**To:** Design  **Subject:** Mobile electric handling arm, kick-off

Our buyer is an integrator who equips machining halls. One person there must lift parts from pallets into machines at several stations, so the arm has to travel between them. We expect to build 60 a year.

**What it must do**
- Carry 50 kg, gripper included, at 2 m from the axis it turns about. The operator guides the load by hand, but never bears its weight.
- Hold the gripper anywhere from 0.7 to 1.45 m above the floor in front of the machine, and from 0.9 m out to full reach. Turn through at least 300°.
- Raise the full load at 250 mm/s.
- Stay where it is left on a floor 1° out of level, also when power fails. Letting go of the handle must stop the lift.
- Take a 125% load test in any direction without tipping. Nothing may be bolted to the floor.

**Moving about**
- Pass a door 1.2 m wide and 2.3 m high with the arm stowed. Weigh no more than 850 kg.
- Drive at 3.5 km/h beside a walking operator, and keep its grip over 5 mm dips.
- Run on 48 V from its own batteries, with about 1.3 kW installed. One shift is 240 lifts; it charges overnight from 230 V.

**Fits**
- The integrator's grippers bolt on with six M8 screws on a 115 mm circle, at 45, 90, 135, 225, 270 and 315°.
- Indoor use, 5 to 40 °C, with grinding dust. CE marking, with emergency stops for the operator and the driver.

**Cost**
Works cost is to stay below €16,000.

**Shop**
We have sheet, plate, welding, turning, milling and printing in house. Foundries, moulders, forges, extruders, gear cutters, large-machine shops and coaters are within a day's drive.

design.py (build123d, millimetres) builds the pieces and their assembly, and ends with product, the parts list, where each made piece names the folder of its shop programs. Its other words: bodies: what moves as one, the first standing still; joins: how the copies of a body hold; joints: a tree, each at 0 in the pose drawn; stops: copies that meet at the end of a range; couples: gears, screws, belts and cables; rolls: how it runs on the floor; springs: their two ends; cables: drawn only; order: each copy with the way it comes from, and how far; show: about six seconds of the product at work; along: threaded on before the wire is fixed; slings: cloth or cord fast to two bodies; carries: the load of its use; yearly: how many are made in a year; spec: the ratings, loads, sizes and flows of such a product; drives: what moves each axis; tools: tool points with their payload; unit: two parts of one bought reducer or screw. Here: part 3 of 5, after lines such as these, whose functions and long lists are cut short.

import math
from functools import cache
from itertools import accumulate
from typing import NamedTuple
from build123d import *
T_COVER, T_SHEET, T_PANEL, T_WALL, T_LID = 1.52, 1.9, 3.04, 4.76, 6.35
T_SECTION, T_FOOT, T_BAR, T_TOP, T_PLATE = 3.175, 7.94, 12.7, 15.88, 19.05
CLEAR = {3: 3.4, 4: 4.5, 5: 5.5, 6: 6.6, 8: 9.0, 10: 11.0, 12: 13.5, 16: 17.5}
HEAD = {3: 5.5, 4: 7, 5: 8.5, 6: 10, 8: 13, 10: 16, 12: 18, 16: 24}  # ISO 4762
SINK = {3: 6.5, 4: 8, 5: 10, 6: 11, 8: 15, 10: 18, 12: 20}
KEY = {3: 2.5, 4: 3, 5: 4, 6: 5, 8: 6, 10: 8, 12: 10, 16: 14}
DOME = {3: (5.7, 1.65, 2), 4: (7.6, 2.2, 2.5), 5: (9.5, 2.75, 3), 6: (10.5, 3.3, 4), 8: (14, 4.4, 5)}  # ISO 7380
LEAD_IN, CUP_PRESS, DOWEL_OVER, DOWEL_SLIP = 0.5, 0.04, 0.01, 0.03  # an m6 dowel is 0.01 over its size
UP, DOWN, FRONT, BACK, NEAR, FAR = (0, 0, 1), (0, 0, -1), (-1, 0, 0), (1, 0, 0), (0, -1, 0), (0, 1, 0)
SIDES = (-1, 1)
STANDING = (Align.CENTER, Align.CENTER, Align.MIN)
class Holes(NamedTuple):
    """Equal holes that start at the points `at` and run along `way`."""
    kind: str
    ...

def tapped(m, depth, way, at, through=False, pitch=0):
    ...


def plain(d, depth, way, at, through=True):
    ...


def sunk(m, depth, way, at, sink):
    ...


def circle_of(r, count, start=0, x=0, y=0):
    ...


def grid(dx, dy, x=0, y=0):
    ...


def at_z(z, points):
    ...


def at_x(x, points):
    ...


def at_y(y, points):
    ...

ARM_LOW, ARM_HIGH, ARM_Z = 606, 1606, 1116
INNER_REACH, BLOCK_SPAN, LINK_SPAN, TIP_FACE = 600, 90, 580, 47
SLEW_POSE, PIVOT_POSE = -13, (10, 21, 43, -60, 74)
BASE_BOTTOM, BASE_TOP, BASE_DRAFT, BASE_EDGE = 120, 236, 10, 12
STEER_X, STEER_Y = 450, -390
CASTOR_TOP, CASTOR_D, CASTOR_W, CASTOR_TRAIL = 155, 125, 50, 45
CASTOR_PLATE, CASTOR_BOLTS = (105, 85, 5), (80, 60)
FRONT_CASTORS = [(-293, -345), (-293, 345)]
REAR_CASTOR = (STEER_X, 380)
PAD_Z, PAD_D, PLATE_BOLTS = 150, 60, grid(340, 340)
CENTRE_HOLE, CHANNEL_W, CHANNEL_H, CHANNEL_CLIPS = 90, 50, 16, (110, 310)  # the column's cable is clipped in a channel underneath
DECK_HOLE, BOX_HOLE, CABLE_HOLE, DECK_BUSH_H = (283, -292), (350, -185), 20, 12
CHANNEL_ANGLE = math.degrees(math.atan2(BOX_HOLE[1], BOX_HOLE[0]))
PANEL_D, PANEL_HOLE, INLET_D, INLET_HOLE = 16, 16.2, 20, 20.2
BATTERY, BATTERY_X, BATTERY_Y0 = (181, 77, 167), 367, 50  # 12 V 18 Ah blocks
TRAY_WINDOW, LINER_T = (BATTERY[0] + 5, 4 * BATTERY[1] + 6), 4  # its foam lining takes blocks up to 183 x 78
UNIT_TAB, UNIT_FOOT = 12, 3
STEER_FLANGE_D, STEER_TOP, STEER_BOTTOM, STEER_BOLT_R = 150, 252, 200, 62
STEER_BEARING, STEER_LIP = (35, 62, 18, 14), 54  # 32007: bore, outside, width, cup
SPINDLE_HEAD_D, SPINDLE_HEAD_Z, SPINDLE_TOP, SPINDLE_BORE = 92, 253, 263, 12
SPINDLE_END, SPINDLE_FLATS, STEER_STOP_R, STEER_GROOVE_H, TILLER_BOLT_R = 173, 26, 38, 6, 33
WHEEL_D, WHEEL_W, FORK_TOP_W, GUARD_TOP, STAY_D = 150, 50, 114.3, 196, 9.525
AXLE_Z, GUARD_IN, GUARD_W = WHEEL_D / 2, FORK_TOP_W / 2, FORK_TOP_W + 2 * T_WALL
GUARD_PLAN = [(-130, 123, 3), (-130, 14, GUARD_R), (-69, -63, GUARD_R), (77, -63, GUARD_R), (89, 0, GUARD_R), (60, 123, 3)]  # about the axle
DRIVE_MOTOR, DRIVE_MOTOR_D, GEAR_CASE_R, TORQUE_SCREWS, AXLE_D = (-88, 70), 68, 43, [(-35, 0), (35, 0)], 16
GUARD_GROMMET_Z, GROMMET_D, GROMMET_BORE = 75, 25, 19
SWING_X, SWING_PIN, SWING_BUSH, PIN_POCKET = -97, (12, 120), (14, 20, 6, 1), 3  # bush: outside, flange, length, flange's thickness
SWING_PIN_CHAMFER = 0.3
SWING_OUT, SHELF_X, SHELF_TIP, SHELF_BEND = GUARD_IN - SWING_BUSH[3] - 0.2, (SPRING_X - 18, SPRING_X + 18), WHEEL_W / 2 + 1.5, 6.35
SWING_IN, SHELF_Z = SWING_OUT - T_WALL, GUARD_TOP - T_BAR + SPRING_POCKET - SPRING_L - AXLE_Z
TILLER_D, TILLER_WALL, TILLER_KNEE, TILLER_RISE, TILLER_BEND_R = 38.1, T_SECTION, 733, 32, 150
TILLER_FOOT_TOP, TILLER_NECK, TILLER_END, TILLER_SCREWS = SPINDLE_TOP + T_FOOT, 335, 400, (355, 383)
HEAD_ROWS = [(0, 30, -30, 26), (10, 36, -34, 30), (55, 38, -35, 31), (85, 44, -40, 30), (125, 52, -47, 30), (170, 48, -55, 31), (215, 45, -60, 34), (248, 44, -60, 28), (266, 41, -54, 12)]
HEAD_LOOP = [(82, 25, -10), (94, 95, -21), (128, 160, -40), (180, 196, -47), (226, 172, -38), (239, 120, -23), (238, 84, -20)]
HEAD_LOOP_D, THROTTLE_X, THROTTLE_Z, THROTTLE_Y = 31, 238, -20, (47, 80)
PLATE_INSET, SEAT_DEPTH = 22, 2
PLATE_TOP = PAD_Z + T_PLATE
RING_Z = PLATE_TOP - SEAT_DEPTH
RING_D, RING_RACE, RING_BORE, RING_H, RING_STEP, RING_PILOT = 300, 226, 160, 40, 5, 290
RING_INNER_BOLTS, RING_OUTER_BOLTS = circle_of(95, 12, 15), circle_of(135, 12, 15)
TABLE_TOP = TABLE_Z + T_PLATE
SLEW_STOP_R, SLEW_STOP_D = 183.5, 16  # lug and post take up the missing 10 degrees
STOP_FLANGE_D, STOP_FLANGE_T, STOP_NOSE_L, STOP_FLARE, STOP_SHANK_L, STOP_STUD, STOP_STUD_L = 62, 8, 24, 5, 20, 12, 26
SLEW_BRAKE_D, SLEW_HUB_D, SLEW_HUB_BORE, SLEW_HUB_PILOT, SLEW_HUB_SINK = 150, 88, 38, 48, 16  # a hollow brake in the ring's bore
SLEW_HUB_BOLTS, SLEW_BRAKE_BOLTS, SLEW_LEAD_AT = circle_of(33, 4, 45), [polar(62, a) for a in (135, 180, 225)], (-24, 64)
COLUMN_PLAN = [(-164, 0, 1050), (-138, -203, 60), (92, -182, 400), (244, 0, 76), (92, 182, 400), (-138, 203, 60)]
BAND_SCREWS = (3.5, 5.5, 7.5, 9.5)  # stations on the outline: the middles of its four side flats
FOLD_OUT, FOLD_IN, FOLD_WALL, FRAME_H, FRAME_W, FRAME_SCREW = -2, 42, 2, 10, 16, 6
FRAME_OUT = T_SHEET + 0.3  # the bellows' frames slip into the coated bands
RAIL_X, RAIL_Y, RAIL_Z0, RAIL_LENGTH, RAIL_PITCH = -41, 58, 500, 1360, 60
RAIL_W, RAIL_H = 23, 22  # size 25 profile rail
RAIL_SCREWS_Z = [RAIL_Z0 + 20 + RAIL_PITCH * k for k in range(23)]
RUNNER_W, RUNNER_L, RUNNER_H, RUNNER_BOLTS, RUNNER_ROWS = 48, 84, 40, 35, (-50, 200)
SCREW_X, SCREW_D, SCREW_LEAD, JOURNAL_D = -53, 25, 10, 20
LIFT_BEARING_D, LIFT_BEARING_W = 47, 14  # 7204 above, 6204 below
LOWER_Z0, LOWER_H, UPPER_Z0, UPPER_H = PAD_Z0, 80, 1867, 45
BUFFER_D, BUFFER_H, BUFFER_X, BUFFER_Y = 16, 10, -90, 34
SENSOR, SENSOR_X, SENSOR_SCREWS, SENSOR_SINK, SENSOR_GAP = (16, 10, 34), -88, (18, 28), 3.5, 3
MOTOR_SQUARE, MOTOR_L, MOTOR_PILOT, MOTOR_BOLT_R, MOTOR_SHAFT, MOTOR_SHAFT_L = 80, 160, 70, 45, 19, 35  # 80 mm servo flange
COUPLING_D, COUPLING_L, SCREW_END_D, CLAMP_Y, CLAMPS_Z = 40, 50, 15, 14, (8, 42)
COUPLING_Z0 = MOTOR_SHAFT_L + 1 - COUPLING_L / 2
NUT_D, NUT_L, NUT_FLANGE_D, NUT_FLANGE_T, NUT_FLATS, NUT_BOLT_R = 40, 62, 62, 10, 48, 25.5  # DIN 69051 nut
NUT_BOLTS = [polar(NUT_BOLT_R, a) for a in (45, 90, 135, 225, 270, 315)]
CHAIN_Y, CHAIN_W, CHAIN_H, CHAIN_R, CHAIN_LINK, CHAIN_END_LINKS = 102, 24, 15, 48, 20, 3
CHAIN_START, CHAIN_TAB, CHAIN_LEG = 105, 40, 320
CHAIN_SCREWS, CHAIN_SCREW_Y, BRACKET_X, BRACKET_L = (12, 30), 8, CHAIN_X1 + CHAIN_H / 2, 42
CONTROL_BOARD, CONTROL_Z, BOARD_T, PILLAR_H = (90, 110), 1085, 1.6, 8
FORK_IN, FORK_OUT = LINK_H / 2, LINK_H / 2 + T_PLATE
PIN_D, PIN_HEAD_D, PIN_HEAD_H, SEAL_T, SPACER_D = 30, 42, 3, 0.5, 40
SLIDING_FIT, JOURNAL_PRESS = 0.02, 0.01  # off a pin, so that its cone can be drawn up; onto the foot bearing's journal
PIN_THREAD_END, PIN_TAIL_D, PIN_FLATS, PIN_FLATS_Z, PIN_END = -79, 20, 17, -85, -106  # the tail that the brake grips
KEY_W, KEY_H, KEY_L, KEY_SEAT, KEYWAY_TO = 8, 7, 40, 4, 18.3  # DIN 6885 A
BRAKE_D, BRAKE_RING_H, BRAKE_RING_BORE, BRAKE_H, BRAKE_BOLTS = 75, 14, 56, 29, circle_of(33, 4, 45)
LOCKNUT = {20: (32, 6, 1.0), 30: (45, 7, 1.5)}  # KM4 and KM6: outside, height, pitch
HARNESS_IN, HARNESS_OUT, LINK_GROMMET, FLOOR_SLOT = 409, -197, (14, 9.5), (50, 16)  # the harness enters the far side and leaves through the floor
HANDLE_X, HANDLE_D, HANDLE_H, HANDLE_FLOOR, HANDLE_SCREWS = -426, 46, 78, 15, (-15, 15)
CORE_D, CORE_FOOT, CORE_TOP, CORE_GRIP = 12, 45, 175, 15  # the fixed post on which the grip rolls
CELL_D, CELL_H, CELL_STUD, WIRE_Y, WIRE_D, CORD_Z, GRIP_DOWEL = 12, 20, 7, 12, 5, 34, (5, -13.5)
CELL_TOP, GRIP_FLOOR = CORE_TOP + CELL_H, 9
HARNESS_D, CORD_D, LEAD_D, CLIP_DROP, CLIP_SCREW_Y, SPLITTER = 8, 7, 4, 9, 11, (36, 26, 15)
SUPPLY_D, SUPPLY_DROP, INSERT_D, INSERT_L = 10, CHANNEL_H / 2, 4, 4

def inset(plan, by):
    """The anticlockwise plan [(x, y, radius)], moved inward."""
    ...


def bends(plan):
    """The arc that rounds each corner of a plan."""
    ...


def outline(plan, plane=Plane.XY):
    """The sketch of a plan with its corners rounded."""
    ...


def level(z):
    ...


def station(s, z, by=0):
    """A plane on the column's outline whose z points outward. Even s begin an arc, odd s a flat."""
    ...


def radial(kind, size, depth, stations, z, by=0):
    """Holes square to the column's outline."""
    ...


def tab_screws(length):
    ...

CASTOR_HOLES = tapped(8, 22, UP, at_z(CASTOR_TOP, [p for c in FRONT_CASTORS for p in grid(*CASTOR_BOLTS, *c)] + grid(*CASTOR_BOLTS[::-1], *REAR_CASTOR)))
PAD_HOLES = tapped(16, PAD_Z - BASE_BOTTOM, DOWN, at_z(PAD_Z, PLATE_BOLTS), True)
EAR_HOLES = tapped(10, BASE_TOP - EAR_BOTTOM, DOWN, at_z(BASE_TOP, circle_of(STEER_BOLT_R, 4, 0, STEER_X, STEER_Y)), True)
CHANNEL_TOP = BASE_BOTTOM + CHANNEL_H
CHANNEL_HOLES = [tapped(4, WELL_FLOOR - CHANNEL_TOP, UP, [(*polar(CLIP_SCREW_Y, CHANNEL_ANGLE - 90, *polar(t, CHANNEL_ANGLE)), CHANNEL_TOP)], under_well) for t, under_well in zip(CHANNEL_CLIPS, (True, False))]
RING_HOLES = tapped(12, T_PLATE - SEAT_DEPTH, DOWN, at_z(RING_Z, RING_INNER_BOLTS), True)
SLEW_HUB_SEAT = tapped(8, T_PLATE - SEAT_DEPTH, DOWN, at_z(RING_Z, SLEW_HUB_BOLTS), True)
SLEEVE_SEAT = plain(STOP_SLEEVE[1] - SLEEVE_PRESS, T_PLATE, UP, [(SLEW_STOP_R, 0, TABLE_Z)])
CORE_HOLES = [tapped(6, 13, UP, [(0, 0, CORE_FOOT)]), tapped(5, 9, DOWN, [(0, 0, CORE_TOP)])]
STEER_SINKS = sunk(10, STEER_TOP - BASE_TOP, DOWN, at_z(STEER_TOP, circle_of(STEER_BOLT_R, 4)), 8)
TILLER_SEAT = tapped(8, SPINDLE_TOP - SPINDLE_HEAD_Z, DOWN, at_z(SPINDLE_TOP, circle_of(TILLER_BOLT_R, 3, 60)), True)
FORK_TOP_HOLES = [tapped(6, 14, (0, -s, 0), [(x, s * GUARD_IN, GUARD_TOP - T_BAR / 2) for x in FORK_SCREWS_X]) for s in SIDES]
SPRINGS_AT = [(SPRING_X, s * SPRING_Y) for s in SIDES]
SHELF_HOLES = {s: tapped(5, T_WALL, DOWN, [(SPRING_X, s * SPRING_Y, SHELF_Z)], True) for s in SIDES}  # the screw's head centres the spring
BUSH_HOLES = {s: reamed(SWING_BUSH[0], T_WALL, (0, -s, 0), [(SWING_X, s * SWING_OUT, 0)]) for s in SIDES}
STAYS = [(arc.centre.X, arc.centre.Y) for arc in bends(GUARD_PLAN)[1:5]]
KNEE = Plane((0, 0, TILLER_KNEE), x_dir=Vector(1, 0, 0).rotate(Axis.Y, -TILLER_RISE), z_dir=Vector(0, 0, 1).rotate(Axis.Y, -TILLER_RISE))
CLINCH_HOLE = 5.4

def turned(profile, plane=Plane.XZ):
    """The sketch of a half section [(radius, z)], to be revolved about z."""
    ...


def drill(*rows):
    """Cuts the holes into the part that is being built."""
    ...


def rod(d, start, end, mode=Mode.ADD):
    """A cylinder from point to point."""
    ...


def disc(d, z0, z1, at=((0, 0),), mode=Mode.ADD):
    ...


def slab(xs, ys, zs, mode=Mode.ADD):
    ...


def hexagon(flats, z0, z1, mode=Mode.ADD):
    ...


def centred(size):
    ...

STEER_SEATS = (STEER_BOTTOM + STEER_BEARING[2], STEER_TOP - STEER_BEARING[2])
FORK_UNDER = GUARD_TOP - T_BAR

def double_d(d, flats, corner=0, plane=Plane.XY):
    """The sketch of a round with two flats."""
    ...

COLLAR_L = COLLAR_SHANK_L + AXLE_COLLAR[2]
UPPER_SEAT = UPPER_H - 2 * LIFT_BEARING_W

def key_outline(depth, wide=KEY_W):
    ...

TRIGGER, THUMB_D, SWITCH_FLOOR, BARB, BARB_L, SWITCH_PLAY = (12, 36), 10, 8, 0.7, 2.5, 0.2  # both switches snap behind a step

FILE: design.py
@cache
def dome_screw(m, length):
    head, high, key = DOME[m]
    with BuildPart() as screw:
        revolve(turned([(0, -length), (m / 2 - 0.4, -length), (m / 2, 0.4 - length), (m / 2, 0), (head / 2, 0), (head / 2, 0.15 * high), (0.42 * head, 0.55 * high), (0.65 * key, high), (0, high)]), Axis.Z)
        hexagon(key, 0.35 * high, high, Mode.SUBTRACT)
    return screw.part


@cache
def hex_bolt(m, length, flats, high):
    with BuildPart() as bolt:
        hexagon(flats, 0, high)
        disc(m, -length, 0)
    return bolt.part


@cache
def hex_nut(m, flats, high):
    with BuildPart() as nut:
        hexagon(flats, 0, high)
        disc(m, 0, high, mode=Mode.SUBTRACT)
    return nut.part


@cache
def dowel(d, length):
    r, c = (d + DOWEL_OVER) / 2, d / 10
    with BuildPart() as pin:
        revolve(turned([(0, 0), (r - c, 0), (r, c), (r, length - c), (r - c, length), (0, length)]), Axis.Z)
    return pin.part


def swing_pin():
    """It keeps its full diameter almost to its ends, which bear in the cheeks' shallow pockets."""
    r, length, c = SWING_PIN[0] / 2, SWING_PIN[1], SWING_PIN_CHAMFER
    with BuildPart() as pin:
        revolve(turned([(0, 0), (r - c, 0), (r, c), (r, length - c), (r - c, length), (0, length)]), Axis.Z)
    return pin.part


def threaded_rod(m, length):
    with BuildPart() as stud:
        disc(m, -length, 0)
    return stud.part


def insert():
    with BuildPart() as bush:
        disc(INSERT_D, -INSERT_L, 0)
        disc(3, -INSERT_L, 0, mode=Mode.SUBTRACT)
    return bush.part


def clinch_nut():
    with BuildPart() as nut:
        revolve(turned([(2, -0.9), (CLINCH_HOLE / 2, -0.9), (CLINCH_HOLE / 2, 0), (3.95, 0), (3.95, 2), (2, 2)]), Axis.Z)
    return nut.part


def pillar():
    with BuildPart() as post:
        hexagon(5.5, 0, PILLAR_H)
        disc(3, -5, 0)
        disc(3, 2, PILLAR_H, mode=Mode.SUBTRACT)
    return post.part


def locknut(m):
    outside, high, _ = LOCKNUT[m]
    with BuildPart() as nut:
        revolve(turned([(m / 2, 0), (outside / 2 - 3.5, 0), (outside / 2, 2), (outside / 2, high), (m / 2, high)]), Axis.Z)
        with PolarLocations(outside / 2, 4):
            Box(4, 5, high, align=STANDING, mode=Mode.SUBTRACT)
    return nut.part


def parallel_key():
    with BuildPart() as key:
        extrude(key_outline(KEY_SEAT, KEY_W - 0.04), KEY_H)
    return key.part


def eye_bolt():
    """M16, with the sizes of DIN 580."""
    with BuildPart() as eye:
        revolve(turned([(0, -27), (8, -27), (8, 0), (17.5, 0), (17.5, 6), (11, 13), (0, 13)]), Axis.Z)
        with Locations(Plane((0, 0, 31), z_dir=NEAR)):
            Torus(24.5, 6.4)
    return eye.part


# ------------------------------------------------------------------ bought: bearings
def taper_cone(bore, outside, width, cup):
    """Inner ring and rollers; z = 0 is the face that the cup's back lies in."""
    small, large = (bore + outside) / 4 + 1.5, outside / 2 - 1.6
    with BuildPart() as cone:
        revolve(turned([(bore / 2, 0), (bore / 2 + 5, 0), (small - 0.3, 1), (large - 0.1, cup), (large - 3, width - 1.5), (bore / 2 + 6, width), (bore / 2, width)]), Axis.Z)
    return cone.part


def taper_cup(bore, outside, width, cup):
    small, large = (bore + outside) / 4 + 1.5, outside / 2 - 1.6
    with BuildPart() as ring:
        revolve(turned([(small - 0.2, 0), (outside / 2, 0), (outside / 2, cup), (large, cup), (small - 0.2, 1)]), Axis.Z)
    return ring.part


def seal_ring(bore, outside, width, cup):
    """A sheet-metal seal, clamped on the cone, whose rim runs on the cup."""
    r, drop = outside / 2 - 0.4, width - cup - 0.1
    with BuildPart() as seal:
        revolve(turned([(bore / 2 + 0.05, 0), (r - SEAL_T, 0), (r - SEAL_T, -drop), (r, -drop), (r, SEAL_T), (bore / 2 + 0.05, SEAL_T)]), Axis.Z)
    return seal.part


def ball_ring(inner):
    r, back = (14.3, JOURNAL_D / 2) if inner else (14.35, LIFT_BEARING_D / 2)
    middle = LIFT_BEARING_W / 2
    with BuildPart() as ring:
        revolve(turned([(back, 0), (r, 0), (r, middle - 4), (r + 4, middle), (r, middle + 4), (r, LIFT_BEARING_W), (back, LIFT_BEARING_W)]), Axis.Z)
    return ring.part


RACE_Z, RACE_R = RING_H / 2, RING_RACE / 2 - 0.55
INNER_RING_SINKS = sunk(12, RING_H - RING_STEP, DOWN, at_z(RING_H - RING_STEP, RING_INNER_BOLTS), 12)
OUTER_RING_HOLES = tapped(12, 24, DOWN, at_z(RING_H, RING_OUTER_BOLTS))


def slewing_ring(inner):
    with BuildPart() as ring:
        if inner:
            top = RING_H - RING_STEP
            revolve(turned([(RING_BORE / 2, 0), (RACE_R, 0), (RACE_R, RACE_Z - 7), (RACE_R + 7, RACE_Z), (RACE_R, RACE_Z + 7), (RACE_R, top), (RING_BORE / 2, top)]), Axis.Z)
            drill(INNER_RING_SINKS)
        else:
            r, pilot, step = RACE_R + 0.1, RING_PILOT / 2 - 0.05, RING_H - SEAT_DEPTH - 1
            revolve(turned([(r, RING_STEP), (RING_D / 2, RING_STEP), (RING_D / 2, step), (pilot, step), (pilot, RING_H), (r, RING_H), (r, RACE_Z + 7), (r + 7, RACE_Z), (r, RACE_Z - 7)]), Axis.Z)
            drill(OUTER_RING_HOLES)
    return ring.part


SLEW_HUB_H, SLEW_DISC = RING_H - 2, (120, 12, 18)  # the friction disc: diameter, underside, top

SLEW_BRAKE_HOLES = tapped(8, 14, DOWN, at_z(RING_H, SLEW_BRAKE_BOLTS))


def slew_brake_coil():
    """It is carried on its hub, and the turntable takes its torque; z = 0 is the slewing ring's seat."""
    d, z0, z1 = SLEW_DISC
    with BuildPart() as coil:
        disc(SLEW_BRAKE_D, 3, RING_H)
        disc(SLEW_HUB_D + 0.5, 3, RING_H, mode=Mode.SUBTRACT)
        disc(d + 0.5, z0 - 0.2, z1 + 0.2, mode=Mode.SUBTRACT)
        drill(SLEW_BRAKE_HOLES)
    return coil.part


def slew_brake_hub():
    with BuildPart() as hub:
        disc(SLEW_HUB_PILOT - 0.06, -4, 0)
        disc(SLEW_HUB_D, 0, SLEW_HUB_H)
        disc(*SLEW_DISC)
        disc(SLEW_HUB_BORE, -4, SLEW_HUB_H, mode=Mode.SUBTRACT)
        drill(sunk(8, SLEW_HUB_H, DOWN, at_z(SLEW_HUB_H, SLEW_HUB_BOLTS), SLEW_HUB_SINK))
    return hub.part


# ------------------------------------------------------------------ bought: lift
def rail_section(plane, play=0):
    """Across the rail, x from its seat toward the carriage, with a ball groove in each flank."""
    half = [(0, RAIL_W / 2), (5, RAIL_W / 2), (8, 8), (11, 8), (15, RAIL_W / 2), (RAIL_H - 2, RAIL_W / 2), (RAIL_H, RAIL_W / 2 - 2)]
    return outline(inset([(x, y, 0) for x, y in [(x, -y) for x, y in half] + half[::-1]], -play), plane)


RAIL_SINKS = sunk(6, RAIL_H, BACK, [(-RAIL_H, 0, z) for z in RAIL_SCREWS_Z], 9)


def rail():
    with BuildPart() as bar:
        extrude(rail_section(Plane((0, 0, RAIL_Z0), x_dir=FRONT, z_dir=UP)), RAIL_LENGTH)
        drill(RAIL_SINKS)
    return bar.part


RUNNER_HOLES = tapped(6, 8, BACK, at_x(-RUNNER_H, grid(RUNNER_BOLTS, RUNNER_BOLTS)))


def runner():
    with BuildPart() as block:
        slab((-RUNNER_H, -5.5), centred(RUNNER_W), centred(58))
        slab((1 - RUNNER_H, -5.5), centred(RUNNER_W - 1), centred(RUNNER_L))
        extrude(rail_section(Plane((0, 0, -RUNNER_L / 2), x_dir=FRONT, z_dir=UP), 0.05), RUNNER_L, mode=Mode.SUBTRACT)
        drill(RUNNER_HOLES)
    return block.part


LOWER_BEARING_Z = LOWER_Z0 + LOWER_H - LIFT_BEARING_W - 2
SCREW_Z0, SCREW_SEAT, SCREW_TOP = LOWER_Z0 + COUPLING_Z0 + COUPLING_L / 2 + 1, UPPER_Z0 + UPPER_SEAT, UPPER_Z0 + UPPER_H + 10
COUPLING_TOP = LOWER_Z0 + COUPLING_Z0 + COUPLING_L


def ball_screw():
    thread_z = LOWER_BEARING_Z + LIFT_BEARING_W
    with BuildPart() as screw:
        disc(SCREW_END_D, SCREW_Z0, COUPLING_TOP)
        disc(JOURNAL_D + JOURNAL_PRESS, COUPLING_TOP, thread_z)
        disc(JOURNAL_D, SCREW_SEAT, SCREW_TOP)
        disc(SCREW_D, thread_z, SCREW_SEAT)
        slab((0, 9.4), centred(5), (SCREW_Z0 + 2, COUPLING_TOP - 3))
    return screw.part


SAFETY_NUT_L, SAFETY_FLANGE_T = 24, 8


def flanged_nut(flange, d, length, bore):
    """The flange lies under z = 0, and the body reaches from there to `length`."""
    with BuildPart() as nut:
        extrude(double_d(NUT_FLANGE_D, NUT_FLATS, plane=Plane((0, 0, -flange), x_dir=FAR, z_dir=UP)), flange)
        disc(d, *sorted((0, length)))
        disc(bore, -NUT_L, NUT_L, mode=Mode.SUBTRACT)
        drill(plain(CLEAR[6], flange, DOWN, at_z(0, NUT_BOLTS)))
    return nut.part


def ball_nut():
    return flanged_nut(NUT_FLANGE_T, NUT_D - 0.06, NUT_L - NUT_FLANGE_T, SCREW_D + 0.1)


def safety_nut():
    return flanged_nut(SAFETY_FLANGE_T, NUT_D - 2, -SAFETY_NUT_L, SCREW_D + 1)


MOTOR_FLANGE_T, MOTOR_PLUGS_Z = 9, (-50, -125)


def motor_stator():
    with BuildPart() as motor:
        with BuildSketch(level(-MOTOR_L)):
            RectangleRounded(MOTOR_SQUARE, MOTOR_SQUARE, 4)
        extrude(amount=MOTOR_L)
        with BuildSketch(level(-MOTOR_L)):
            with GridLocations(MOTOR_SQUARE, MOTOR_SQUARE, 2, 2):
                RectangleRounded(29, 29, 6)
        extrude(amount=MOTOR_L - MOTOR_FLANGE_T, mode=Mode.SUBTRACT)
        disc(MOTOR_PILOT - 0.04, 0, 3)
        for z in MOTOR_PLUGS_Z:
            slab(centred(24), (-MOTOR_SQUARE / 2 - 22, 0), (z - 11, z + 11))
        disc(MOTOR_SHAFT + 0.1, 10 - MOTOR_L, 3, mode=Mode.SUBTRACT)
        disc(42.4, -100.2, -19.8, mode=Mode.SUBTRACT)
        drill(plain(CLEAR[5], MOTOR_FLANGE_T, DOWN, at_z(0, circle_of(MOTOR_BOLT_R, 4, 45))))
    return motor.part


def motor_rotor():
    with BuildPart() as rotor:
        disc(MOTOR_SHAFT, 11 - MOTOR_L, MOTOR_SHAFT_L)
        disc(42, -100, -20)
        slab((0, 12), centred(6), (COUPLING_Z0 + 2, MOTOR_SHAFT_L - 2))
    return rotor.part


def coupling():
    half = COUPLING_L / 2
    with BuildPart() as hub:
        disc(COUPLING_D, 0, COUPLING_L)
        for z in (16, 32):
            revolve(turned([(17, z), (COUPLING_D, z), (COUPLING_D, z + 2), (17, z + 2)]), Axis.Z, mode=Mode.SUBTRACT)
        disc(MOTOR_SHAFT, 0, half, mode=Mode.SUBTRACT)
        disc(SCREW_END_D, half, COUPLING_L, mode=Mode.SUBTRACT)
        slab((0, 12.3), centred(6.04), (0, half), Mode.SUBTRACT)
        slab((0, 9.8), centred(5.04), (half, COUPLING_L), Mode.SUBTRACT)
        for z in CLAMPS_Z:
            rod(HEAD[4] + 0.5, (-COUPLING_D / 2, CLAMP_Y, z), (-8, CLAMP_Y, z), Mode.SUBTRACT)
            rod(KEY[4], (-8, CLAMP_Y, z), (-5.5, CLAMP_Y, z), Mode.SUBTRACT)
    return hub.part


def buffer():
    with BuildPart() as bumper:
        disc(BUFFER_D, 0, BUFFER_H)
        fillet(bumper.edges().sort_by(Axis.Z)[-1], 2)
        disc(5, -8, 0)
    return bumper.part


def limit_sensor():
    """It senses on its outer side, 8 mm from its top; z = 0 is the support's face."""
    wide, thick, long = SENSOR
    with BuildPart() as sensor:
        slab(centred(wide), (-thick, 0), (-long, 0))
        drill(sunk(3, thick, FAR, [(0, -thick, -z) for z in SENSOR_SCREWS], SENSOR_SINK))
    return sensor.part


CHAIN_STRAIGHT = CHAIN_END_LINKS * CHAIN_LINK


def chain_end():
    """An end of the drag chain: its tab lies on x = 0, and the links that never bend stand on z = 0."""
    with BuildPart() as end:
        slab((0, CHAIN_H), centred(CHAIN_W), (0, CHAIN_STRAIGHT))
        slab((2, CHAIN_H - 2), centred(CHAIN_W - 6), (0, CHAIN_STRAIGHT), Mode.SUBTRACT)
        for k in range(CHAIN_END_LINKS):
            slab((0, CHAIN_H), centred(CHAIN_W - 7), ((k + 0.3) * CHAIN_LINK, (k + 0.7) * CHAIN_LINK), Mode.SUBTRACT)
        slab((0, 2), centred(CHAIN_W), (-CHAIN_TAB, 0))
        drill(plain(CLEAR[4], 2, BACK, [(0, -CHAIN_SCREW_Y, -z) for z in CHAIN_SCREWS]))
    return end.part


def round_column(section):
    """Sweeps a section [(inset, z)] round the column's outline."""
    seam = station(1.5, 0)
    with BuildSketch(Plane(seam.origin, x_dir=-seam.z_dir, z_dir=-seam.z_dir.cross(Vector(UP)))) as sketch:
        Polygon(*section, align=None)
    with BuildLine() as path:
        here = seam.origin
        for arc in bends(COLUMN_PLAN[1:] + COLUMN_PLAN[:1]):
            Line(here, arc.start)
            RadiusArc(arc.start, arc.end, -arc.radius)
            here = arc.end
        Line(here, seam.origin)
    sweep(sketch.sketch, path.line, is_frenet=False)


def bellows(folds):
    """Folds of coated fabric, from the lower frame at z = 0 to the upper."""
    crests, rim = [0, *accumulate(folds)], T_SHEET + 1
    line = [(rim, 0)]
    for z0, z1 in zip(crests, crests[1:]):
        line += [(FOLD_IN - FOLD_WALL, (z0 + z1) / 2), (FOLD_OUT if z1 < crests[-1] else rim, z1)]
    with BuildPart() as cover:
        round_column(line + [(by + FOLD_WALL, z) for by, z in line[::-1]])
    return cover.part


FRAME_HOLES = radial(tapped, 4, 9, BAND_SCREWS, -FRAME_SCREW, FRAME_OUT)


def bellows_frame():
    with BuildPart() as frame:
        round_column([(FRAME_OUT, -FRAME_H), (FRAME_W, -FRAME_H), (FRAME_W, 0), (FRAME_OUT, 0)])
        drill(*FRAME_HOLES)
    return frame.part


def index_plunger(m, thread, nose_d, nose_l, knob_d, body_l):
    """z = 0 is the face that it is screwed against."""
    with BuildPart() as plunger:
        disc(nose_d, -thread - nose_l, -thread)
        disc(m, -thread, 0)
        hexagon(m + 3, 0, 5)
        revolve(turned([(0, 5), (m / 2, 5), (m / 2, body_l - 9), (knob_d / 2, body_l - 7), (knob_d / 2, body_l - 3), (knob_d / 2 - 4, body_l), (0, body_l)]), Axis.Z)
    return plunger.part


# ------------------------------------------------------------------ bought: arm
BRAKE_HUB_D, BRAKE_SINK = 34, 5.5
BRAKE_TOP = -FORK_OUT - BRAKE_RING_H


def brake_coil():
    r, z0 = BRAKE_D / 2, BRAKE_TOP - BRAKE_H
    with BuildPart() as coil:
        revolve(turned([(0, z0), (r - 2, z0), (r, z0 + 2), (r, z0 + 14), (r - 1, z0 + 15), (r, z0 + 16), (r, BRAKE_TOP - 1), (r - 1, BRAKE_TOP),
                        (BRAKE_RING_BORE / 2 - 0.05, BRAKE_TOP), (BRAKE_RING_BORE / 2 - 0.05, BRAKE_TOP + 2), (0, BRAKE_TOP + 2)]), Axis.Z)
        disc(BRAKE_HUB_D + 0.5, PIN_END - 1, BRAKE_TOP + 2, mode=Mode.SUBTRACT)
        disc(50.6, -98.2, -91.8, mode=Mode.SUBTRACT)
        drill(Holes("drill", CLEAR[4], BRAKE_H, UP, at_z(z0, BRAKE_BOLTS), True, (7.4, BRAKE_SINK)))
    return coil.part


def brake_hub():
    with BuildPart() as hub:
        disc(BRAKE_HUB_D, PIN_END, PIN_FLATS_Z - 1)
        disc(50, -98, -92)
        extrude(double_d(PIN_TAIL_D + 0.06, PIN_FLATS + 0.06, plane=Plane((0, 0, PIN_END), x_dir=FAR, z_dir=UP)), PIN_FLATS_Z - PIN_END, mode=Mode.SUBTRACT)
    return hub.part


CELL_HOLE = tapped(5, 11, DOWN, [(0, 0, CELL_TOP)])


def handle_core():
    """A fixed post. It takes the hand's side force through the ball bushes, so that the load cell on its top feels only up and down."""
    r, c = (CORE_D - 0.01) / 2, LEAD_IN
    with BuildPart() as core:
        revolve(turned([(0, CORE_FOOT), (r - c, CORE_FOOT), (r, CORE_FOOT + c), (r, CORE_TOP - c), (r - c, CORE_TOP), (0, CORE_TOP)]), Axis.Z)
        drill(*CORE_HOLES)
    return core.part


def load_cell():
    with BuildPart() as cell:
        disc(CELL_D, CORE_TOP, CELL_TOP)
        disc(5, CORE_TOP - CELL_STUD, CORE_TOP)
        drill(CELL_HOLE)
    return cell.part


def trigger():
    wide, long = TRIGGER
    with BuildPart() as switch:
        slab((-SWITCH_FLOOR, -21), centred(wide), centred(long))
        barbs = [(-SWITCH_FLOOR, long / 2), (-SWITCH_FLOOR - BARB_L, long / 2 + BARB), (-SWITCH_FLOOR - BARB_L, -long / 2 - BARB), (-SWITCH_FLOOR, -long / 2)]
        extrude(turned(barbs), wide / 2 - 2, both=True)
        extrude(outline([(-21, 14, 0), (-23, 14, 1), (-28, -14, 2), (-21, -14, 0)], Plane.XZ), wide / 2 - 1, both=True)
    return switch.part


def thumb_button():
    with BuildPart() as button:
        revolve(turned([(0, 0), (THUMB_D / 2, 0), (THUMB_D / 2 + BARB, BARB_L), (THUMB_D / 2, BARB_L), (THUMB_D / 2, 6), (0, 6)]), Axis.Z)
        disc(14, 6, 8)
        disc(11, 8, 13)
        fillet(button.edges().sort_by(Axis.Z)[-1], 2)
    return button.part


PANEL_THREAD, PANEL_BODY = 10, 26


def panel_part(head, d=PANEL_D, deep=PANEL_BODY, bore=0):
    """A switch, lamp, gland or socket with a threaded neck; head: its outline [(radius, z)] in front of the panel."""
    with BuildPart() as unit:
        back = [(d / 2 - 1.2, -deep), (d / 2 - 1.2, -PANEL_THREAD)] if deep > PANEL_THREAD else []
        revolve(turned([(bore / 2, -deep), *back, (d / 2, -min(deep, PANEL_THREAD)), (d / 2, 0), *head, (bore / 2, head[-1][1])]), Axis.Z)
    return unit.part


BUTTON_HEAD = [(11, 0), (11, 4), (9, 5), (9, 8), (7, 9)]
STOP_HEAD = [(11, 0), (11, 4), (6, 7), (6, 13), (9, 14), (9, 19), (5, 23)]
MUSHROOM_HEAD = [(11, 0), (11, 5), (8, 7), (8, 14), (16, 15), (16, 21), (11, 25)]
HORN_HEAD = [(13, 0), (13, 8), (11, 10)]
SELECTOR_HEAD = [(18, 0), (18, 4), (14, 6), (13, 18), (10, 20)]
KEY_HEAD = [(12, 0), (12, 12), (10, 14), (10, 24), (8, 26)]
GLAND_HEAD = [(12, 0), (12, 4), (9, 4), (9, 6), (11.5, 6), (11.5, 17), (8, 22)]
SOCKET_HEAD = [(8.5, 0), (8.5, 4), (6, 4), (6, 7), (7.5, 7), (7.5, 22), (5, 28)]
INLET_HEAD = [(15, 0), (15, 3), (12, 4), (12, 12)]


def grommet(wall, hole=GROMMET_D, way=GROMMET_BORE):
    r, rim, bore = hole / 2, 0.6 * hole, way / 2
    with BuildPart() as ring:
        revolve(turned([(bore, 2), (rim, 2), (rim, 0), (r, 0), (r, -wall), (r + 0.8, -wall), (r - 0.5, -wall - 2), (bore, -wall - 2)]), Axis.Z)
    return ring.part


def slot_grommet():
    """Lines the slot in the inner link's floor; z = 0 is the floor's underside."""
    long, wide = FLOOR_SLOT
    with BuildPart() as ring:
        for grow, z0, z1, mode in ((5, -2, 0, Mode.ADD), (0, 0, T_WALL, Mode.ADD), (1.6, T_WALL, T_WALL + 1.5, Mode.ADD), (-4, -2, T_WALL + 1.5, Mode.SUBTRACT)):
            with BuildSketch(level(z0)):
                SlotOverall(long + grow, wide + grow)
            extrude(amount=z1 - z0, mode=mode)
    return ring.part


LUG_T, LUG_L = 0.8, 14


def ring_lug():
    """Its barrel points along x."""
    with BuildPart() as lug:
        with BuildSketch():
            Circle(5)
            Rectangle(LUG_L, 4, align=(Align.MIN, Align.CENTER))
            Circle(2.65, mode=Mode.SUBTRACT)
        extrude(amount=LUG_T)
        rod(4.4, (7, 0, 2.4), (LUG_L, 0, 2.4))
    return lug.part


CLIP_FOOT = 2


def cable_clip(d, drop):
    """Hangs from z = 0; the cable runs along x."""
    with BuildPart() as clip:
        rod(d + 3, (-6, 0, -drop), (6, 0, -drop))
        slab(centred(12), (-4, CLIP_SCREW_Y + 5), (-CLIP_FOOT, 0))
        slab(centred(12), centred(8), (-drop, 0))
        rod(d + 0.1, (-6, 0, -drop), (6, 0, -drop), Mode.SUBTRACT)
        drill(plain(CLEAR[4], CLIP_FOOT, DOWN, [(0, CLIP_SCREW_Y, 0)]))
    return clip.part


def splitter():
    long, wide, high = SPLITTER
    with BuildPart() as box:
        slab(centred(long), (-wide / 2 - 1, wide / 2 + 3), (-high, 0))
        fillet(box.edges().filter_by(Axis.Z), 3)
        drill(sunk(4, high, UP, [(0, CLIP_SCREW_Y, -high)], high - CLIP_FOOT))
    return box.part


def electrical_unit(wide, long, high):
    """A cased unit on z = 0 with a screw tab at both ends of y, and a terminal strip on top at each end."""
    with BuildPart() as unit:
        slab(centred(wide), centred(long), (0, high))
        fillet(unit.edges().filter_by(Axis.Y).group_by(Axis.Z)[-1], 2)
        slab(centred(16), centred(long + 2 * UNIT_TAB), (0, UNIT_FOOT))
        for s in SIDES:
            slab(centred(wide - 8), (s * (long / 2 - 12), s * long / 2), (high - 10, high), Mode.SUBTRACT)
        drill(plain(CLEAR[4], UNIT_FOOT, UP, [(0, y, 0) for y in tab_screws(long)]))
    return unit.part


TERMINAL_X, TERMINAL_Y, TERMINAL_H = -72, 22, 8


def battery():
    with BuildPart() as block:
        Box(*BATTERY, align=STANDING)
        fillet(block.edges().filter_by(Axis.Z), 4)
        with Locations(*[(TERMINAL_X, s * TERMINAL_Y, BATTERY[2]) for s in SIDES]):
            Box(12, 12, TERMINAL_H, align=STANDING)
    return block.part


def tray_liner():
    """As the batteries squeeze it."""
    wide, long = TRAY_WINDOW
    with BuildPart() as tape:
        with BuildSketch():
            RectangleRounded(wide, long, LINER_T + 3)
            RectangleRounded(BATTERY[0], 4 * BATTERY[1], 4, mode=Mode.SUBTRACT)
        extrude(amount=T_WALL)
    return tape.part


def filter_mat(size):
    with BuildPart() as mat:
        Box(*size, align=STANDING)
    return mat.part


# ------------------------------------------------------------------ bought: wheels and tiller head
CASTOR_R, CASTOR_LEG, CASTOR_HUB_D = CASTOR_D / 2, CASTOR_W / 2 + 3, 98
CASTOR_UNDER, SWIVEL_Z = CASTOR_TOP - CASTOR_PLATE[2], 138


def castor_plate():
    with BuildSketch(level(CASTOR_UNDER)) as sketch:
        RectangleRounded(*CASTOR_PLATE[:2], 10)
        with Locations(*grid(*CASTOR_BOLTS)):
            Circle(CLEAR[8] / 2, mode=Mode.SUBTRACT)
    extrude(sketch.sketch, CASTOR_PLATE[2])


def castor_legs(top, trail):
    plan = [(-30, top, 0), (trail - 22, CASTOR_R - 15, 13), (trail + 22, CASTOR_R - 15, 13), (30, top, 0)]
    for y in (CASTOR_LEG + 4, -CASTOR_LEG):
        extrude(outline(plan, Plane.XZ.offset(-y)), 4, dir=NEAR)
    rod(12, (trail, -CASTOR_LEG - 10, CASTOR_R), (trail, CASTOR_LEG + 10, CASTOR_R))
    for s in SIDES:
        rod(20, (trail, s * (CASTOR_LEG + 4), CASTOR_R), (trail, s * (CASTOR_LEG + 11), CASTOR_R))


def fixed_fork():
    with BuildPart() as fork_:
        castor_plate()
        castor_legs(CASTOR_UNDER, 0)
    return fork_.part


def swivel_plate():
    with BuildPart() as plate:
        castor_plate()
        disc(66, SWIVEL_Z + 0.1, CASTOR_UNDER)
        disc(20, SWIVEL_Z - 6, SWIVEL_Z + 1)
        disc(32, SWIVEL_Z - 9, SWIVEL_Z - 5.1)
    return plate.part


def swivel_fork():
    with BuildPart() as fork_:
        disc(70, SWIVEL_Z - 5, SWIVEL_Z)
        slab(centred(60), centred(2 * CASTOR_LEG + 8), (SWIVEL_Z - 5, SWIVEL_Z))
        castor_legs(SWIVEL_Z - 5, CASTOR_TRAIL)
        pedal = [(28, SWIVEL_Z - 5, 0), (85, SWIVEL_Z - 9, 0), (112, SWIVEL_Z - 22, 0), (142, SWIVEL_Z - 18, 0), (142, SWIVEL_Z - 14, 0), (113, SWIVEL_Z - 17, 0), (86, SWIVEL_Z - 5, 0), (28, SWIVEL_Z - 1, 0)]
        extrude(outline(pedal, Plane.XZ), 20, both=True)
        disc(20.1, SWIVEL_Z - 5, SWIVEL_Z, mode=Mode.SUBTRACT)
    return fork_.part


def wheel_hub(d, wide, bore, boss):
    r, h = d / 2, wide / 2
    half = [(bore / 2, boss), (bore / 2 + 12, boss), (bore / 2 + 14, h - 9), (r - 8, h - 9), (r - 6, h), (r, h)]
    with BuildPart() as hub:
        revolve(turned([(x, -z) for x, z in half] + half[::-1]), Axis.Z)
    return hub.part


def tyre(bore, d, wide):
    with BuildPart() as tread:
        revolve(outline([(bore / 2, -wide / 2, 0), (d / 2, -wide / 2, 6), (d / 2, wide / 2, 6), (bore / 2, wide / 2, 0)], Plane.XZ), Axis.Z)
    return tread.part


DRIVE_HUB_D, DRIVE_CASE_Y, AXLE_END = 122, WHEEL_W / 2 + 3, GUARD_W / 2 + 13
TORQUE_HOLES = tapped(8, 14, NEAR, at_y(SWING_IN, TORQUE_SCREWS))


def wheel_drive():
    """Motor with its brake, gear case and axle, about the axle."""
    x, z = DRIVE_MOTOR
    with BuildPart() as drive:
        with BuildSketch(Plane.XZ.offset(-SWING_IN)):
            SlotCenterPoint((x / 2, z / 2), (x, z), DRIVE_MOTOR_D + 2)
            Circle(GEAR_CASE_R)
        extrude(amount=SWING_IN - DRIVE_CASE_Y)
        rod(DRIVE_MOTOR_D, (x, DRIVE_CASE_Y, z), (x, -32, z))
        rod(DRIVE_MOTOR_D - 10, (x, -32, z), (x, -50, z))
        rod(25, (0, DRIVE_CASE_Y, 0), (0, -DRIVE_CASE_Y, 0))
        rod(34, (0, -DRIVE_CASE_Y, 0), (0, -SWING_IN, 0))
        rod(AXLE_D, (0, -AXLE_END, 0), (0, AXLE_END, 0))
        drill(TORQUE_HOLES)
    return drive.part


def swing_bush():
    """z = 0 is the underside of its flange."""
    outside, flange, long, thick = SWING_BUSH
    with BuildPart() as bush:
        disc(outside + 0.04, thick - long, 0)
        disc(flange, 0, thick)
        disc(SWING_PIN[0] + 0.06, thick - long, thick, mode=Mode.SUBTRACT)
    return bush.part


HEAD_SEAT_Z, HEAD_KEY = -28, (98, 26, 33)
HEAD_INSERTS = tapped(6, 9, UP, [(s - TILLER_NECK, 0, TILLER_D / 2) for s in TILLER_SCREWS], True)
HEAD_WEB = [(94, 28, -10, 46, 24), (92, 62, -15, 30, 20), (96, 100, -22, 13, 13)]  # where a grip grows out of the head: centre, half length, half depth


def loop_grip():
    """The near grip of the tiller head, with the axle of its throttle."""
    with BuildPart() as grip:
        with BuildLine() as path:
            Spline(*[(x, -y, z) for x, y, z in HEAD_LOOP], tangents=[(0.15, -1, 0), FAR])
        with BuildSketch(Plane(path.line @ 0, z_dir=path.line % 0)):
            Circle(HEAD_LOOP_D / 2)
        sweep(path=path.line)
        rod(HEAD_LOOP_D - 6, (THROTTLE_X, -THROTTLE_Y[0] / 2, THROTTLE_Z), (THROTTLE_X, -THROTTLE_Y[1] - 8, THROTTLE_Z))
        for x, y, z, long, deep in HEAD_WEB:
            with BuildSketch(Plane((x, -y, z), x_dir=BACK, z_dir=FAR)):
                Ellipse(long, deep)
        loft()
    return grip.part


def tiller_head():
    """Along x from its neck, with a loop grip on each side."""
    grip = loop_grip()
    grips = [grip, mirror(grip, Plane.XZ)]
    with BuildPart() as head:
        for x, half, z0, z1 in HEAD_ROWS:
            with BuildSketch(Plane.YZ.offset(x)):
                with Locations((0, (z0 + z1) / 2)):
                    RectangleRounded(2 * half, z1 - z0, 15)
        loft()
        add(grips)
        rod(TILLER_D + 0.2, (-5, 0, 0), (TILLER_END - TILLER_NECK, 0, 0), Mode.SUBTRACT)
        disc(HEAD_KEY[1], TILLER_D / 2, HEAD_KEY[2], [(HEAD_KEY[0], 0)])
        drill(Holes("drill", CLEAR[6], 26, UP, [(x, 0, HEAD_SEAT_Z - 13) for x, _, _ in HEAD_INSERTS.at], True, (SINK[6] + 1, 13)))
        disc(6, 0, TILLER_D / 2 + HEAD_INSERTS.depth, [p[:2] for p in HEAD_INSERTS.at], Mode.SUBTRACT)
        add([belly_button(), horn_button()], mode=Mode.SUBTRACT)
    return head.part


def belly_button():
    with BuildPart() as button:
        extrude(outline([(254, 26, 0), (254, -62, 0), (260, -74, 6), (284, -42, 22), (278, 14, 16)], Plane.XZ), 43, both=True)
    return button.part


def horn_button():
    with BuildPart() as button:
        extrude(outline([(164, -30, 4), (204, -30, 4), (204, 30, 4), (164, 30, 4)], level(24)), 12)
        fillet(button.faces().sort_by(Axis.Z)[-1].edges(), 2)
    return button.part


def throttle():
    """One butterfly, about y."""
    y0, y1 = THROTTLE_Y
    with BuildPart() as wing:
        rod(62, (0, y0 - y1, 0), (0, 0, 0))
        with Locations((0, (y0 - y1) / 2, 0)):
            add(extrude(outline([(-8, 20, 0), (22, 14, 0), (36, 36, 5), (22, 42, 6)], Plane.XZ), (y1 - y0) / 2 - 1, both=True, mode=Mode.PRIVATE))
        rod(HEAD_LOOP_D - 5.8, (0, y0 - y1, 0), (0, 0, 0), Mode.SUBTRACT)
    return wing.part


BASE = Location()
COLUMN = Rot(0, 0, SLEW_POSE)
CARRIAGE = COLUMN * Pos(0, 0, ARM_Z)
INNER_BLOCK = CARRIAGE * Pos(-INNER_REACH, 0, 0) * Rot(0, 0, PIVOT_POSE[0])
MIDDLE = INNER_BLOCK * Pos(-BLOCK_SPAN, 0, 0) * Rot(0, 0, PIVOT_POSE[1])
OUTER_BLOCK = MIDDLE * Pos(-LINK_SPAN, 0, 0) * Rot(0, 0, PIVOT_POSE[2])
OUTER = OUTER_BLOCK * Pos(-BLOCK_SPAN, 0, 0) * Rot(0, 0, PIVOT_POSE[3])
TIP = OUTER * Pos(-LINK_SPAN, 0, 0) * Rot(0, 0, PIVOT_POSE[4])
STEER = Pos(STEER_X, STEER_Y, 0)
AXLE = STEER * Pos(0, 0, AXLE_Z)
HEAD_FRAME = STEER * KNEE.location * Pos(TILLER_NECK, 0, 0)
HANDLE = OUTER * Pos(HANDLE_X, 0, FORK_IN)
HALF_TURN, FLIP, UPRIGHT = Rot(0, 0, 180), Rot(180, 0, 0), Rot(90, 0, 0)
# Each pivot: the link's body and its fork's frame, then the block's body and its frame at that pin.
PIVOTS = [("carriage", CARRIAGE * Pos(-INNER_REACH, 0, 0), "inner block", INNER_BLOCK),
          ("middle link", MIDDLE * HALF_TURN, "inner block", INNER_BLOCK * Pos(-BLOCK_SPAN, 0, 0) * HALF_TURN),
          ("middle link", MIDDLE * Pos(-LINK_SPAN, 0, 0), "outer block", OUTER_BLOCK),
          ("outer link", OUTER * HALF_TURN, "outer block", OUTER_BLOCK * Pos(-BLOCK_SPAN, 0, 0) * HALF_TURN),
          ("outer link", OUTER * Pos(-LINK_SPAN, 0, 0), "tip", TIP)]

# ------------------------------------------------------------------ every copy: its place, its body, its joins and its turn in the assembly
PLACE, BODIES, JOINS, STEPS = {}, {"base": []}, [], [[]]


def point(frame, p):
    return tuple((frame * Pos(*p)).position)


def heading(frame, way):
    return tuple(Vector(point(frame, way)) - frame.position)


def facing(at, way, x_dir=None):
    """A place whose z points along `way`."""
    return Plane(at, x_dir=x_dir, z_dir=way).location


def copies(piece):
    return [name for name in PLACE if name.rpartition("-")[0] == piece]


def places(piece):
    return [PLACE[name] for name in copies(piece)]


def fit(piece, body, *spots):
    """Names a copy of the piece for each spot."""
    first = len(copies(piece)) + 1
    names = [f"{piece}-{first + k}" for k in range(len(spots))]
    PLACE.update(zip(names, spots))
    BODIES.setdefault(body, []).extend(names)
    return names


def put(names, way=UP, travel=60, frame=BASE, **more):
    """The next step: these copies come from `way`."""
    STEPS[-1].append({"put": names, **(more or {"from": heading(frame, way), "travel": travel})})
    return names


def start(names):
    STEPS[-1].append({"put": names})
    return names


def aside():
    """What follows is built aside, until its group is closed."""
    STEPS.append([])


def group(name):
    steps = STEPS.pop()
    STEPS[-1].append({"group": name, "steps": steps})
    return ["@" + name]


def join(kind, names, *others):
    JOINS.extend([name, other, kind] for name in names for each in others for other in each)
    return names


def drive_in(piece, body, frame, rows, grip, travel):
    """Screws that stand `grip` before the mouths of the holes."""
    for row in rows if isinstance(rows, list) else [rows]:
        out = -Vector(row.way)
        put(fit(piece, body, *(frame * facing(Vector(p) + out * grip, out) for p in row.at)), tuple(out), travel, frame)


def screws(length, body, frame, rows, grip, kind="Screw"):
    m = (rows[0] if isinstance(rows, list) else rows).d
    drive_in(f"{kind} M{m}x{length}", body, frame, rows, grip, length + 25)


def dome_screws(length, body, frame, rows, grip):
    screws(length, body, frame, rows, grip, "Button screw")


def on_panel(piece, body, spot, thick, nut="Panel nut"):
    """A part that goes through a panel, with its nut behind."""
    put(fit(piece, body, spot), UP, 60, spot)
    put(fit(nut, body, spot * Pos(0, 0, -thick) * FLIP), DOWN, 28, spot)


def earth_stud(outside, *leads):
    """A screw through the box's wall, with a toothed lug for each way in which a lead leaves, and a nut."""
    put(fit("Button screw M5x10", "base", outside), UP, 35, outside)
    for k, turn in enumerate(leads):
        put(fit("Earth lug", "base", outside * Pos(0, 0, -T_SHEET - k * LUG_T) * Rot(0, 0, turn) * FLIP), DOWN, 20, outside)
    put(fit("Nut M5", "base", outside * Pos(0, 0, -T_SHEET - len(leads) * LUG_T) * FLIP), DOWN, 20, outside)


def fit_castors():
    put(fit("Supply clip", "base", *(Rot(0, 0, CHANNEL_ANGLE) * Pos(t, 0, CHANNEL_TOP) * HALF_TURN for t in CHANNEL_CLIPS)), DOWN, 30)
    dome_screws(8, "base", BASE, CHANNEL_HOLES, CLIP_FOOT)
    put(join("press", fit("Deck bush", "base", Pos(*DECK_HOLE, BASE_TOP - DECK_BUSH_H)), copies("Base")), UP, 30)
    for name, at in zip(("near", "far"), FRONT_CASTORS):
        hub = Pos(*at, CASTOR_R) * UPRIGHT
        put(fit("Castor fork", "base", Pos(*at, 0)) + fit("Castor hub", f"{name} wheel", hub) + fit("Castor tyre", f"{name} wheel", hub), DOWN)
    spot = Pos(*REAR_CASTOR, 0)
    hub = spot * Pos(CASTOR_TRAIL, 0, CASTOR_R) * UPRIGHT
    put(fit("Swivel plate", "base", spot * Rot(0, 0, 90)) + fit("Swivel fork", "rear castor", spot) + fit("Swivel hub", "rear wheel", hub) + fit("Swivel tyre", "rear wheel", hub), DOWN)
    for k, s in enumerate(SIDES):  # the screws come up beside the wheels
        heads = (facing((x, y, z - CASTOR_PLATE[2]), DOWN) for x, y, z in CASTOR_HOLES.at[k::2])
        put(fit("Screw M8x25", "base", *heads), path=[(0, 0, -26), (0, 5 * s, 0), (0, 0, -60)])


def fit_steering():
    flange = put(fit("Steering flange", "base", STEER))
    screws(30, "base", BASE, EAR_HOLES, STEER_TOP - BASE_TOP - STEER_SINKS.sink[1])
    for spot in (STEER * Pos(0, 0, STEER_SEATS[1]), STEER * Pos(0, 0, STEER_SEATS[0]) * FLIP):
        put(join("press", fit("Steering cup", "base", spot), flange) + fit("Steering cone", "steering", spot), UP, 70, spot)
        put(fit("Steering seal", "steering", spot * Pos(0, 0, STEER_BEARING[2])), UP, 40, spot)
        if not copies("Steering spindle"):
            aside()
            spindle = start(fit("Steering spindle", "steering", STEER))
            put(join("press", fit("Dowel 8x16", "steering", STEER * Pos(STEER_STOP_R, 0, SPINDLE_TOP - 16)), spindle), UP, 30)
            put(group("spindle"), UP, 110)
            put(fit("Steering sleeve", "steering", STEER * Pos(0, 0, STEER_SEATS[0])), DOWN, 70)
    put(fit("Steering spacer", "steering", STEER * Pos(0, 0, GUARD_TOP)), DOWN, 40)
    put(fit("Fork top", "steering", STEER), DOWN, 40)
    put(fit("Locknut KM6", "steering", STEER * Pos(0, 0, FORK_UNDER) * FLIP), DOWN, 30)
    for name, stays in (("Front skirt", STAYS[:2]), ("Rear skirt", STAYS[2:])):
        aside()
        sheet = start(fit(name, "steering", AXLE * UPRIGHT))
        put(join("weld", fit("Guard stay", "steering", *(AXLE * UPRIGHT * Pos(*p, 0) for p in stays)), sheet), NEAR, 130)
        group(name.lower())
    aside()
    hub = AXLE * UPRIGHT
    start(fit("Wheel drive", "swing arms", AXLE) + fit("Drive hub", "drive wheel", hub) + fit("Drive tyre", "drive wheel", hub))
    for s, name in zip(SIDES, ("Near swing arm", "Far swing arm")):
        arm = put(fit(name, "swing arms", AXLE), (0, s, 0), 40)
        put(join("press", fit("Swing bush", "swing arms", AXLE * facing(BUSH_HOLES[s].at[0], (0, s, 0))), arm), (0, s, 0), 20)
        screws(8, "swing arms", AXLE, SHELF_HOLES[s], 0)
    dome_screws(16, "swing arms", AXLE, TORQUE_HOLES, T_WALL)
    put(fit("Dowel 12x120", "steering", AXLE * facing((SWING_X, -SWING_PIN[1] / 2, 0), FAR)), NEAR, 130)
    put(fit("Far cheek", "steering", AXLE * Pos(0, GUARD_W / 2, 0) * UPRIGHT), FAR, 30)
    put(["@front skirt"], NEAR, 130)
    put(["@rear skirt"], NEAR, 130)
    put(join("snap", fit("Skirt grommet", "steering", AXLE * facing((GUARD_PLAN[0][0], 0, GUARD_GROMMET_Z), FRONT)), copies("Front skirt")), FRONT, 30)
    put(fit("Near cheek", "steering", AXLE * Pos(0, -GUARD_IN, 0) * UPRIGHT), NEAR, 30)
    for s in SIDES:
        dome_screws(12, "steering", AXLE, tapped(4, 12, (0, -s, 0), at_y(s * GUARD_IN, STAYS)), T_WALL)
        put(fit("Axle collar", "swing arms", AXLE * facing((0, s * SWING_OUT, 0), (0, s, 0))), (0, s, 0), 30)
        put(fit("Axle nut", "swing arms", AXLE * facing((0, s * (SWING_OUT + COLLAR_L), 0), (0, s, 0))), (0, s, 0), 30)
    put(fit("Wheel spring", "swing arms", *(AXLE * Pos(*p, SHELF_Z) for p in SPRINGS_AT)), UP, 70)
    put(group("wheel unit"), DOWN, 60)
    dome_screws(16, "steering", STEER, FORK_TOP_HOLES, T_WALL)

def fit_tiller():
    aside()
    foot = start(fit("Tiller foot", "steering", STEER))
    put(join("weld", fit("Tiller tube", "steering", STEER), foot))
    put(join("press", fit("Tiller bush", "steering", STEER * Pos(0, 0, SPINDLE_TOP)), foot), DOWN, 20)
    put(group("tiller"))
    screws(16, "steering", STEER, TILLER_SEAT, T_FOOT)
    wings = [HEAD_FRAME * Pos(THROTTLE_X, y, THROTTLE_Z) for y in (-THROTTLE_Y[0], THROTTLE_Y[1])]
    put(fit("Tiller head", "steering", HEAD_FRAME) + fit("Belly button", "steering", HEAD_FRAME) + fit("Horn button", "steering", HEAD_FRAME) + fit("Throttle", "steering", *wings), BACK, 100, HEAD_FRAME)
    screws(55, "steering", HEAD_FRAME, HEAD_INSERTS, TILLER_D / 2 - HEAD_SEAT_Z)


def fit_slew():
    plate = put(fit("Column plate", "base", BASE), UP, 120)
    put(fit("Washer M16", "base", *(Pos(*p, PLATE_TOP) for p in PLATE_BOLTS)), UP, 80)
    drive_in("Bolt M16x50", "base", BASE, PAD_HOLES, T_PLATE + 3, 130)
    put(join("press", fit("Dowel 16x40", "base", Pos(-SLEW_STOP_R, 0, PAD_Z)), plate), UP, 100)
    put(fit("Inner ring", "base", Pos(0, 0, RING_Z)) + fit("Outer ring", "column", COLUMN * Pos(0, 0, RING_Z)), UP, 80)
    screws(40, "base", BASE, RING_HOLES, RING_H - RING_STEP - INNER_RING_SINKS.sink[1])
    put(fit("Slew brake hub", "base", Pos(0, 0, RING_Z)) + fit("Slew brake coil", "column", COLUMN * Pos(0, 0, RING_Z)), UP, 80)
    screws(35, "base", BASE, SLEW_HUB_SEAT, SLEW_HUB_H - SLEW_HUB_SINK)
    aside()
    table = start(fit("Turntable", "column", COLUMN))
    mast = put(join("weld", fit("Mast", "column", COLUMN), table))
    put(join("weld", fit("Rail pad", "column", *(COLUMN * Pos(0, s * RAIL_Y, 0) for s in SIDES)), mast), FRONT, 60, COLUMN)
    put(join("weld", fit("Top plate", "column", COLUMN), mast))
    spot = COLUMN * Pos(*SLEEVE_SEAT.at[0])
    sleeve = put(join("press", fit("Stop sleeve", "column", spot), table), DOWN, 30)
    put(join("press", fit("Stop lug", "column", spot), sleeve), DOWN)
    put(fit("Stop washer", "column", spot * Pos(0, 0, STOP_SHANK_L)), UP, 40)
    put(fit("Stop nut", "column", spot * Pos(0, 0, STOP_SHANK_L + T_FOOT)), UP, 30)
    put(group("mast"), UP, 80)
    for x, y in RING_OUTER_BOLTS:
        put(fit("Screw M12x35", "column", COLUMN * Pos(x, y, TABLE_TOP)), path=[(0, 0, 50), heading(COLUMN, (2 * x, 2 * y, 0))])
    screws(30, "column", COLUMN * Pos(0, 0, RING_Z), SLEW_BRAKE_HOLES, T_PLATE - SEAT_DEPTH)
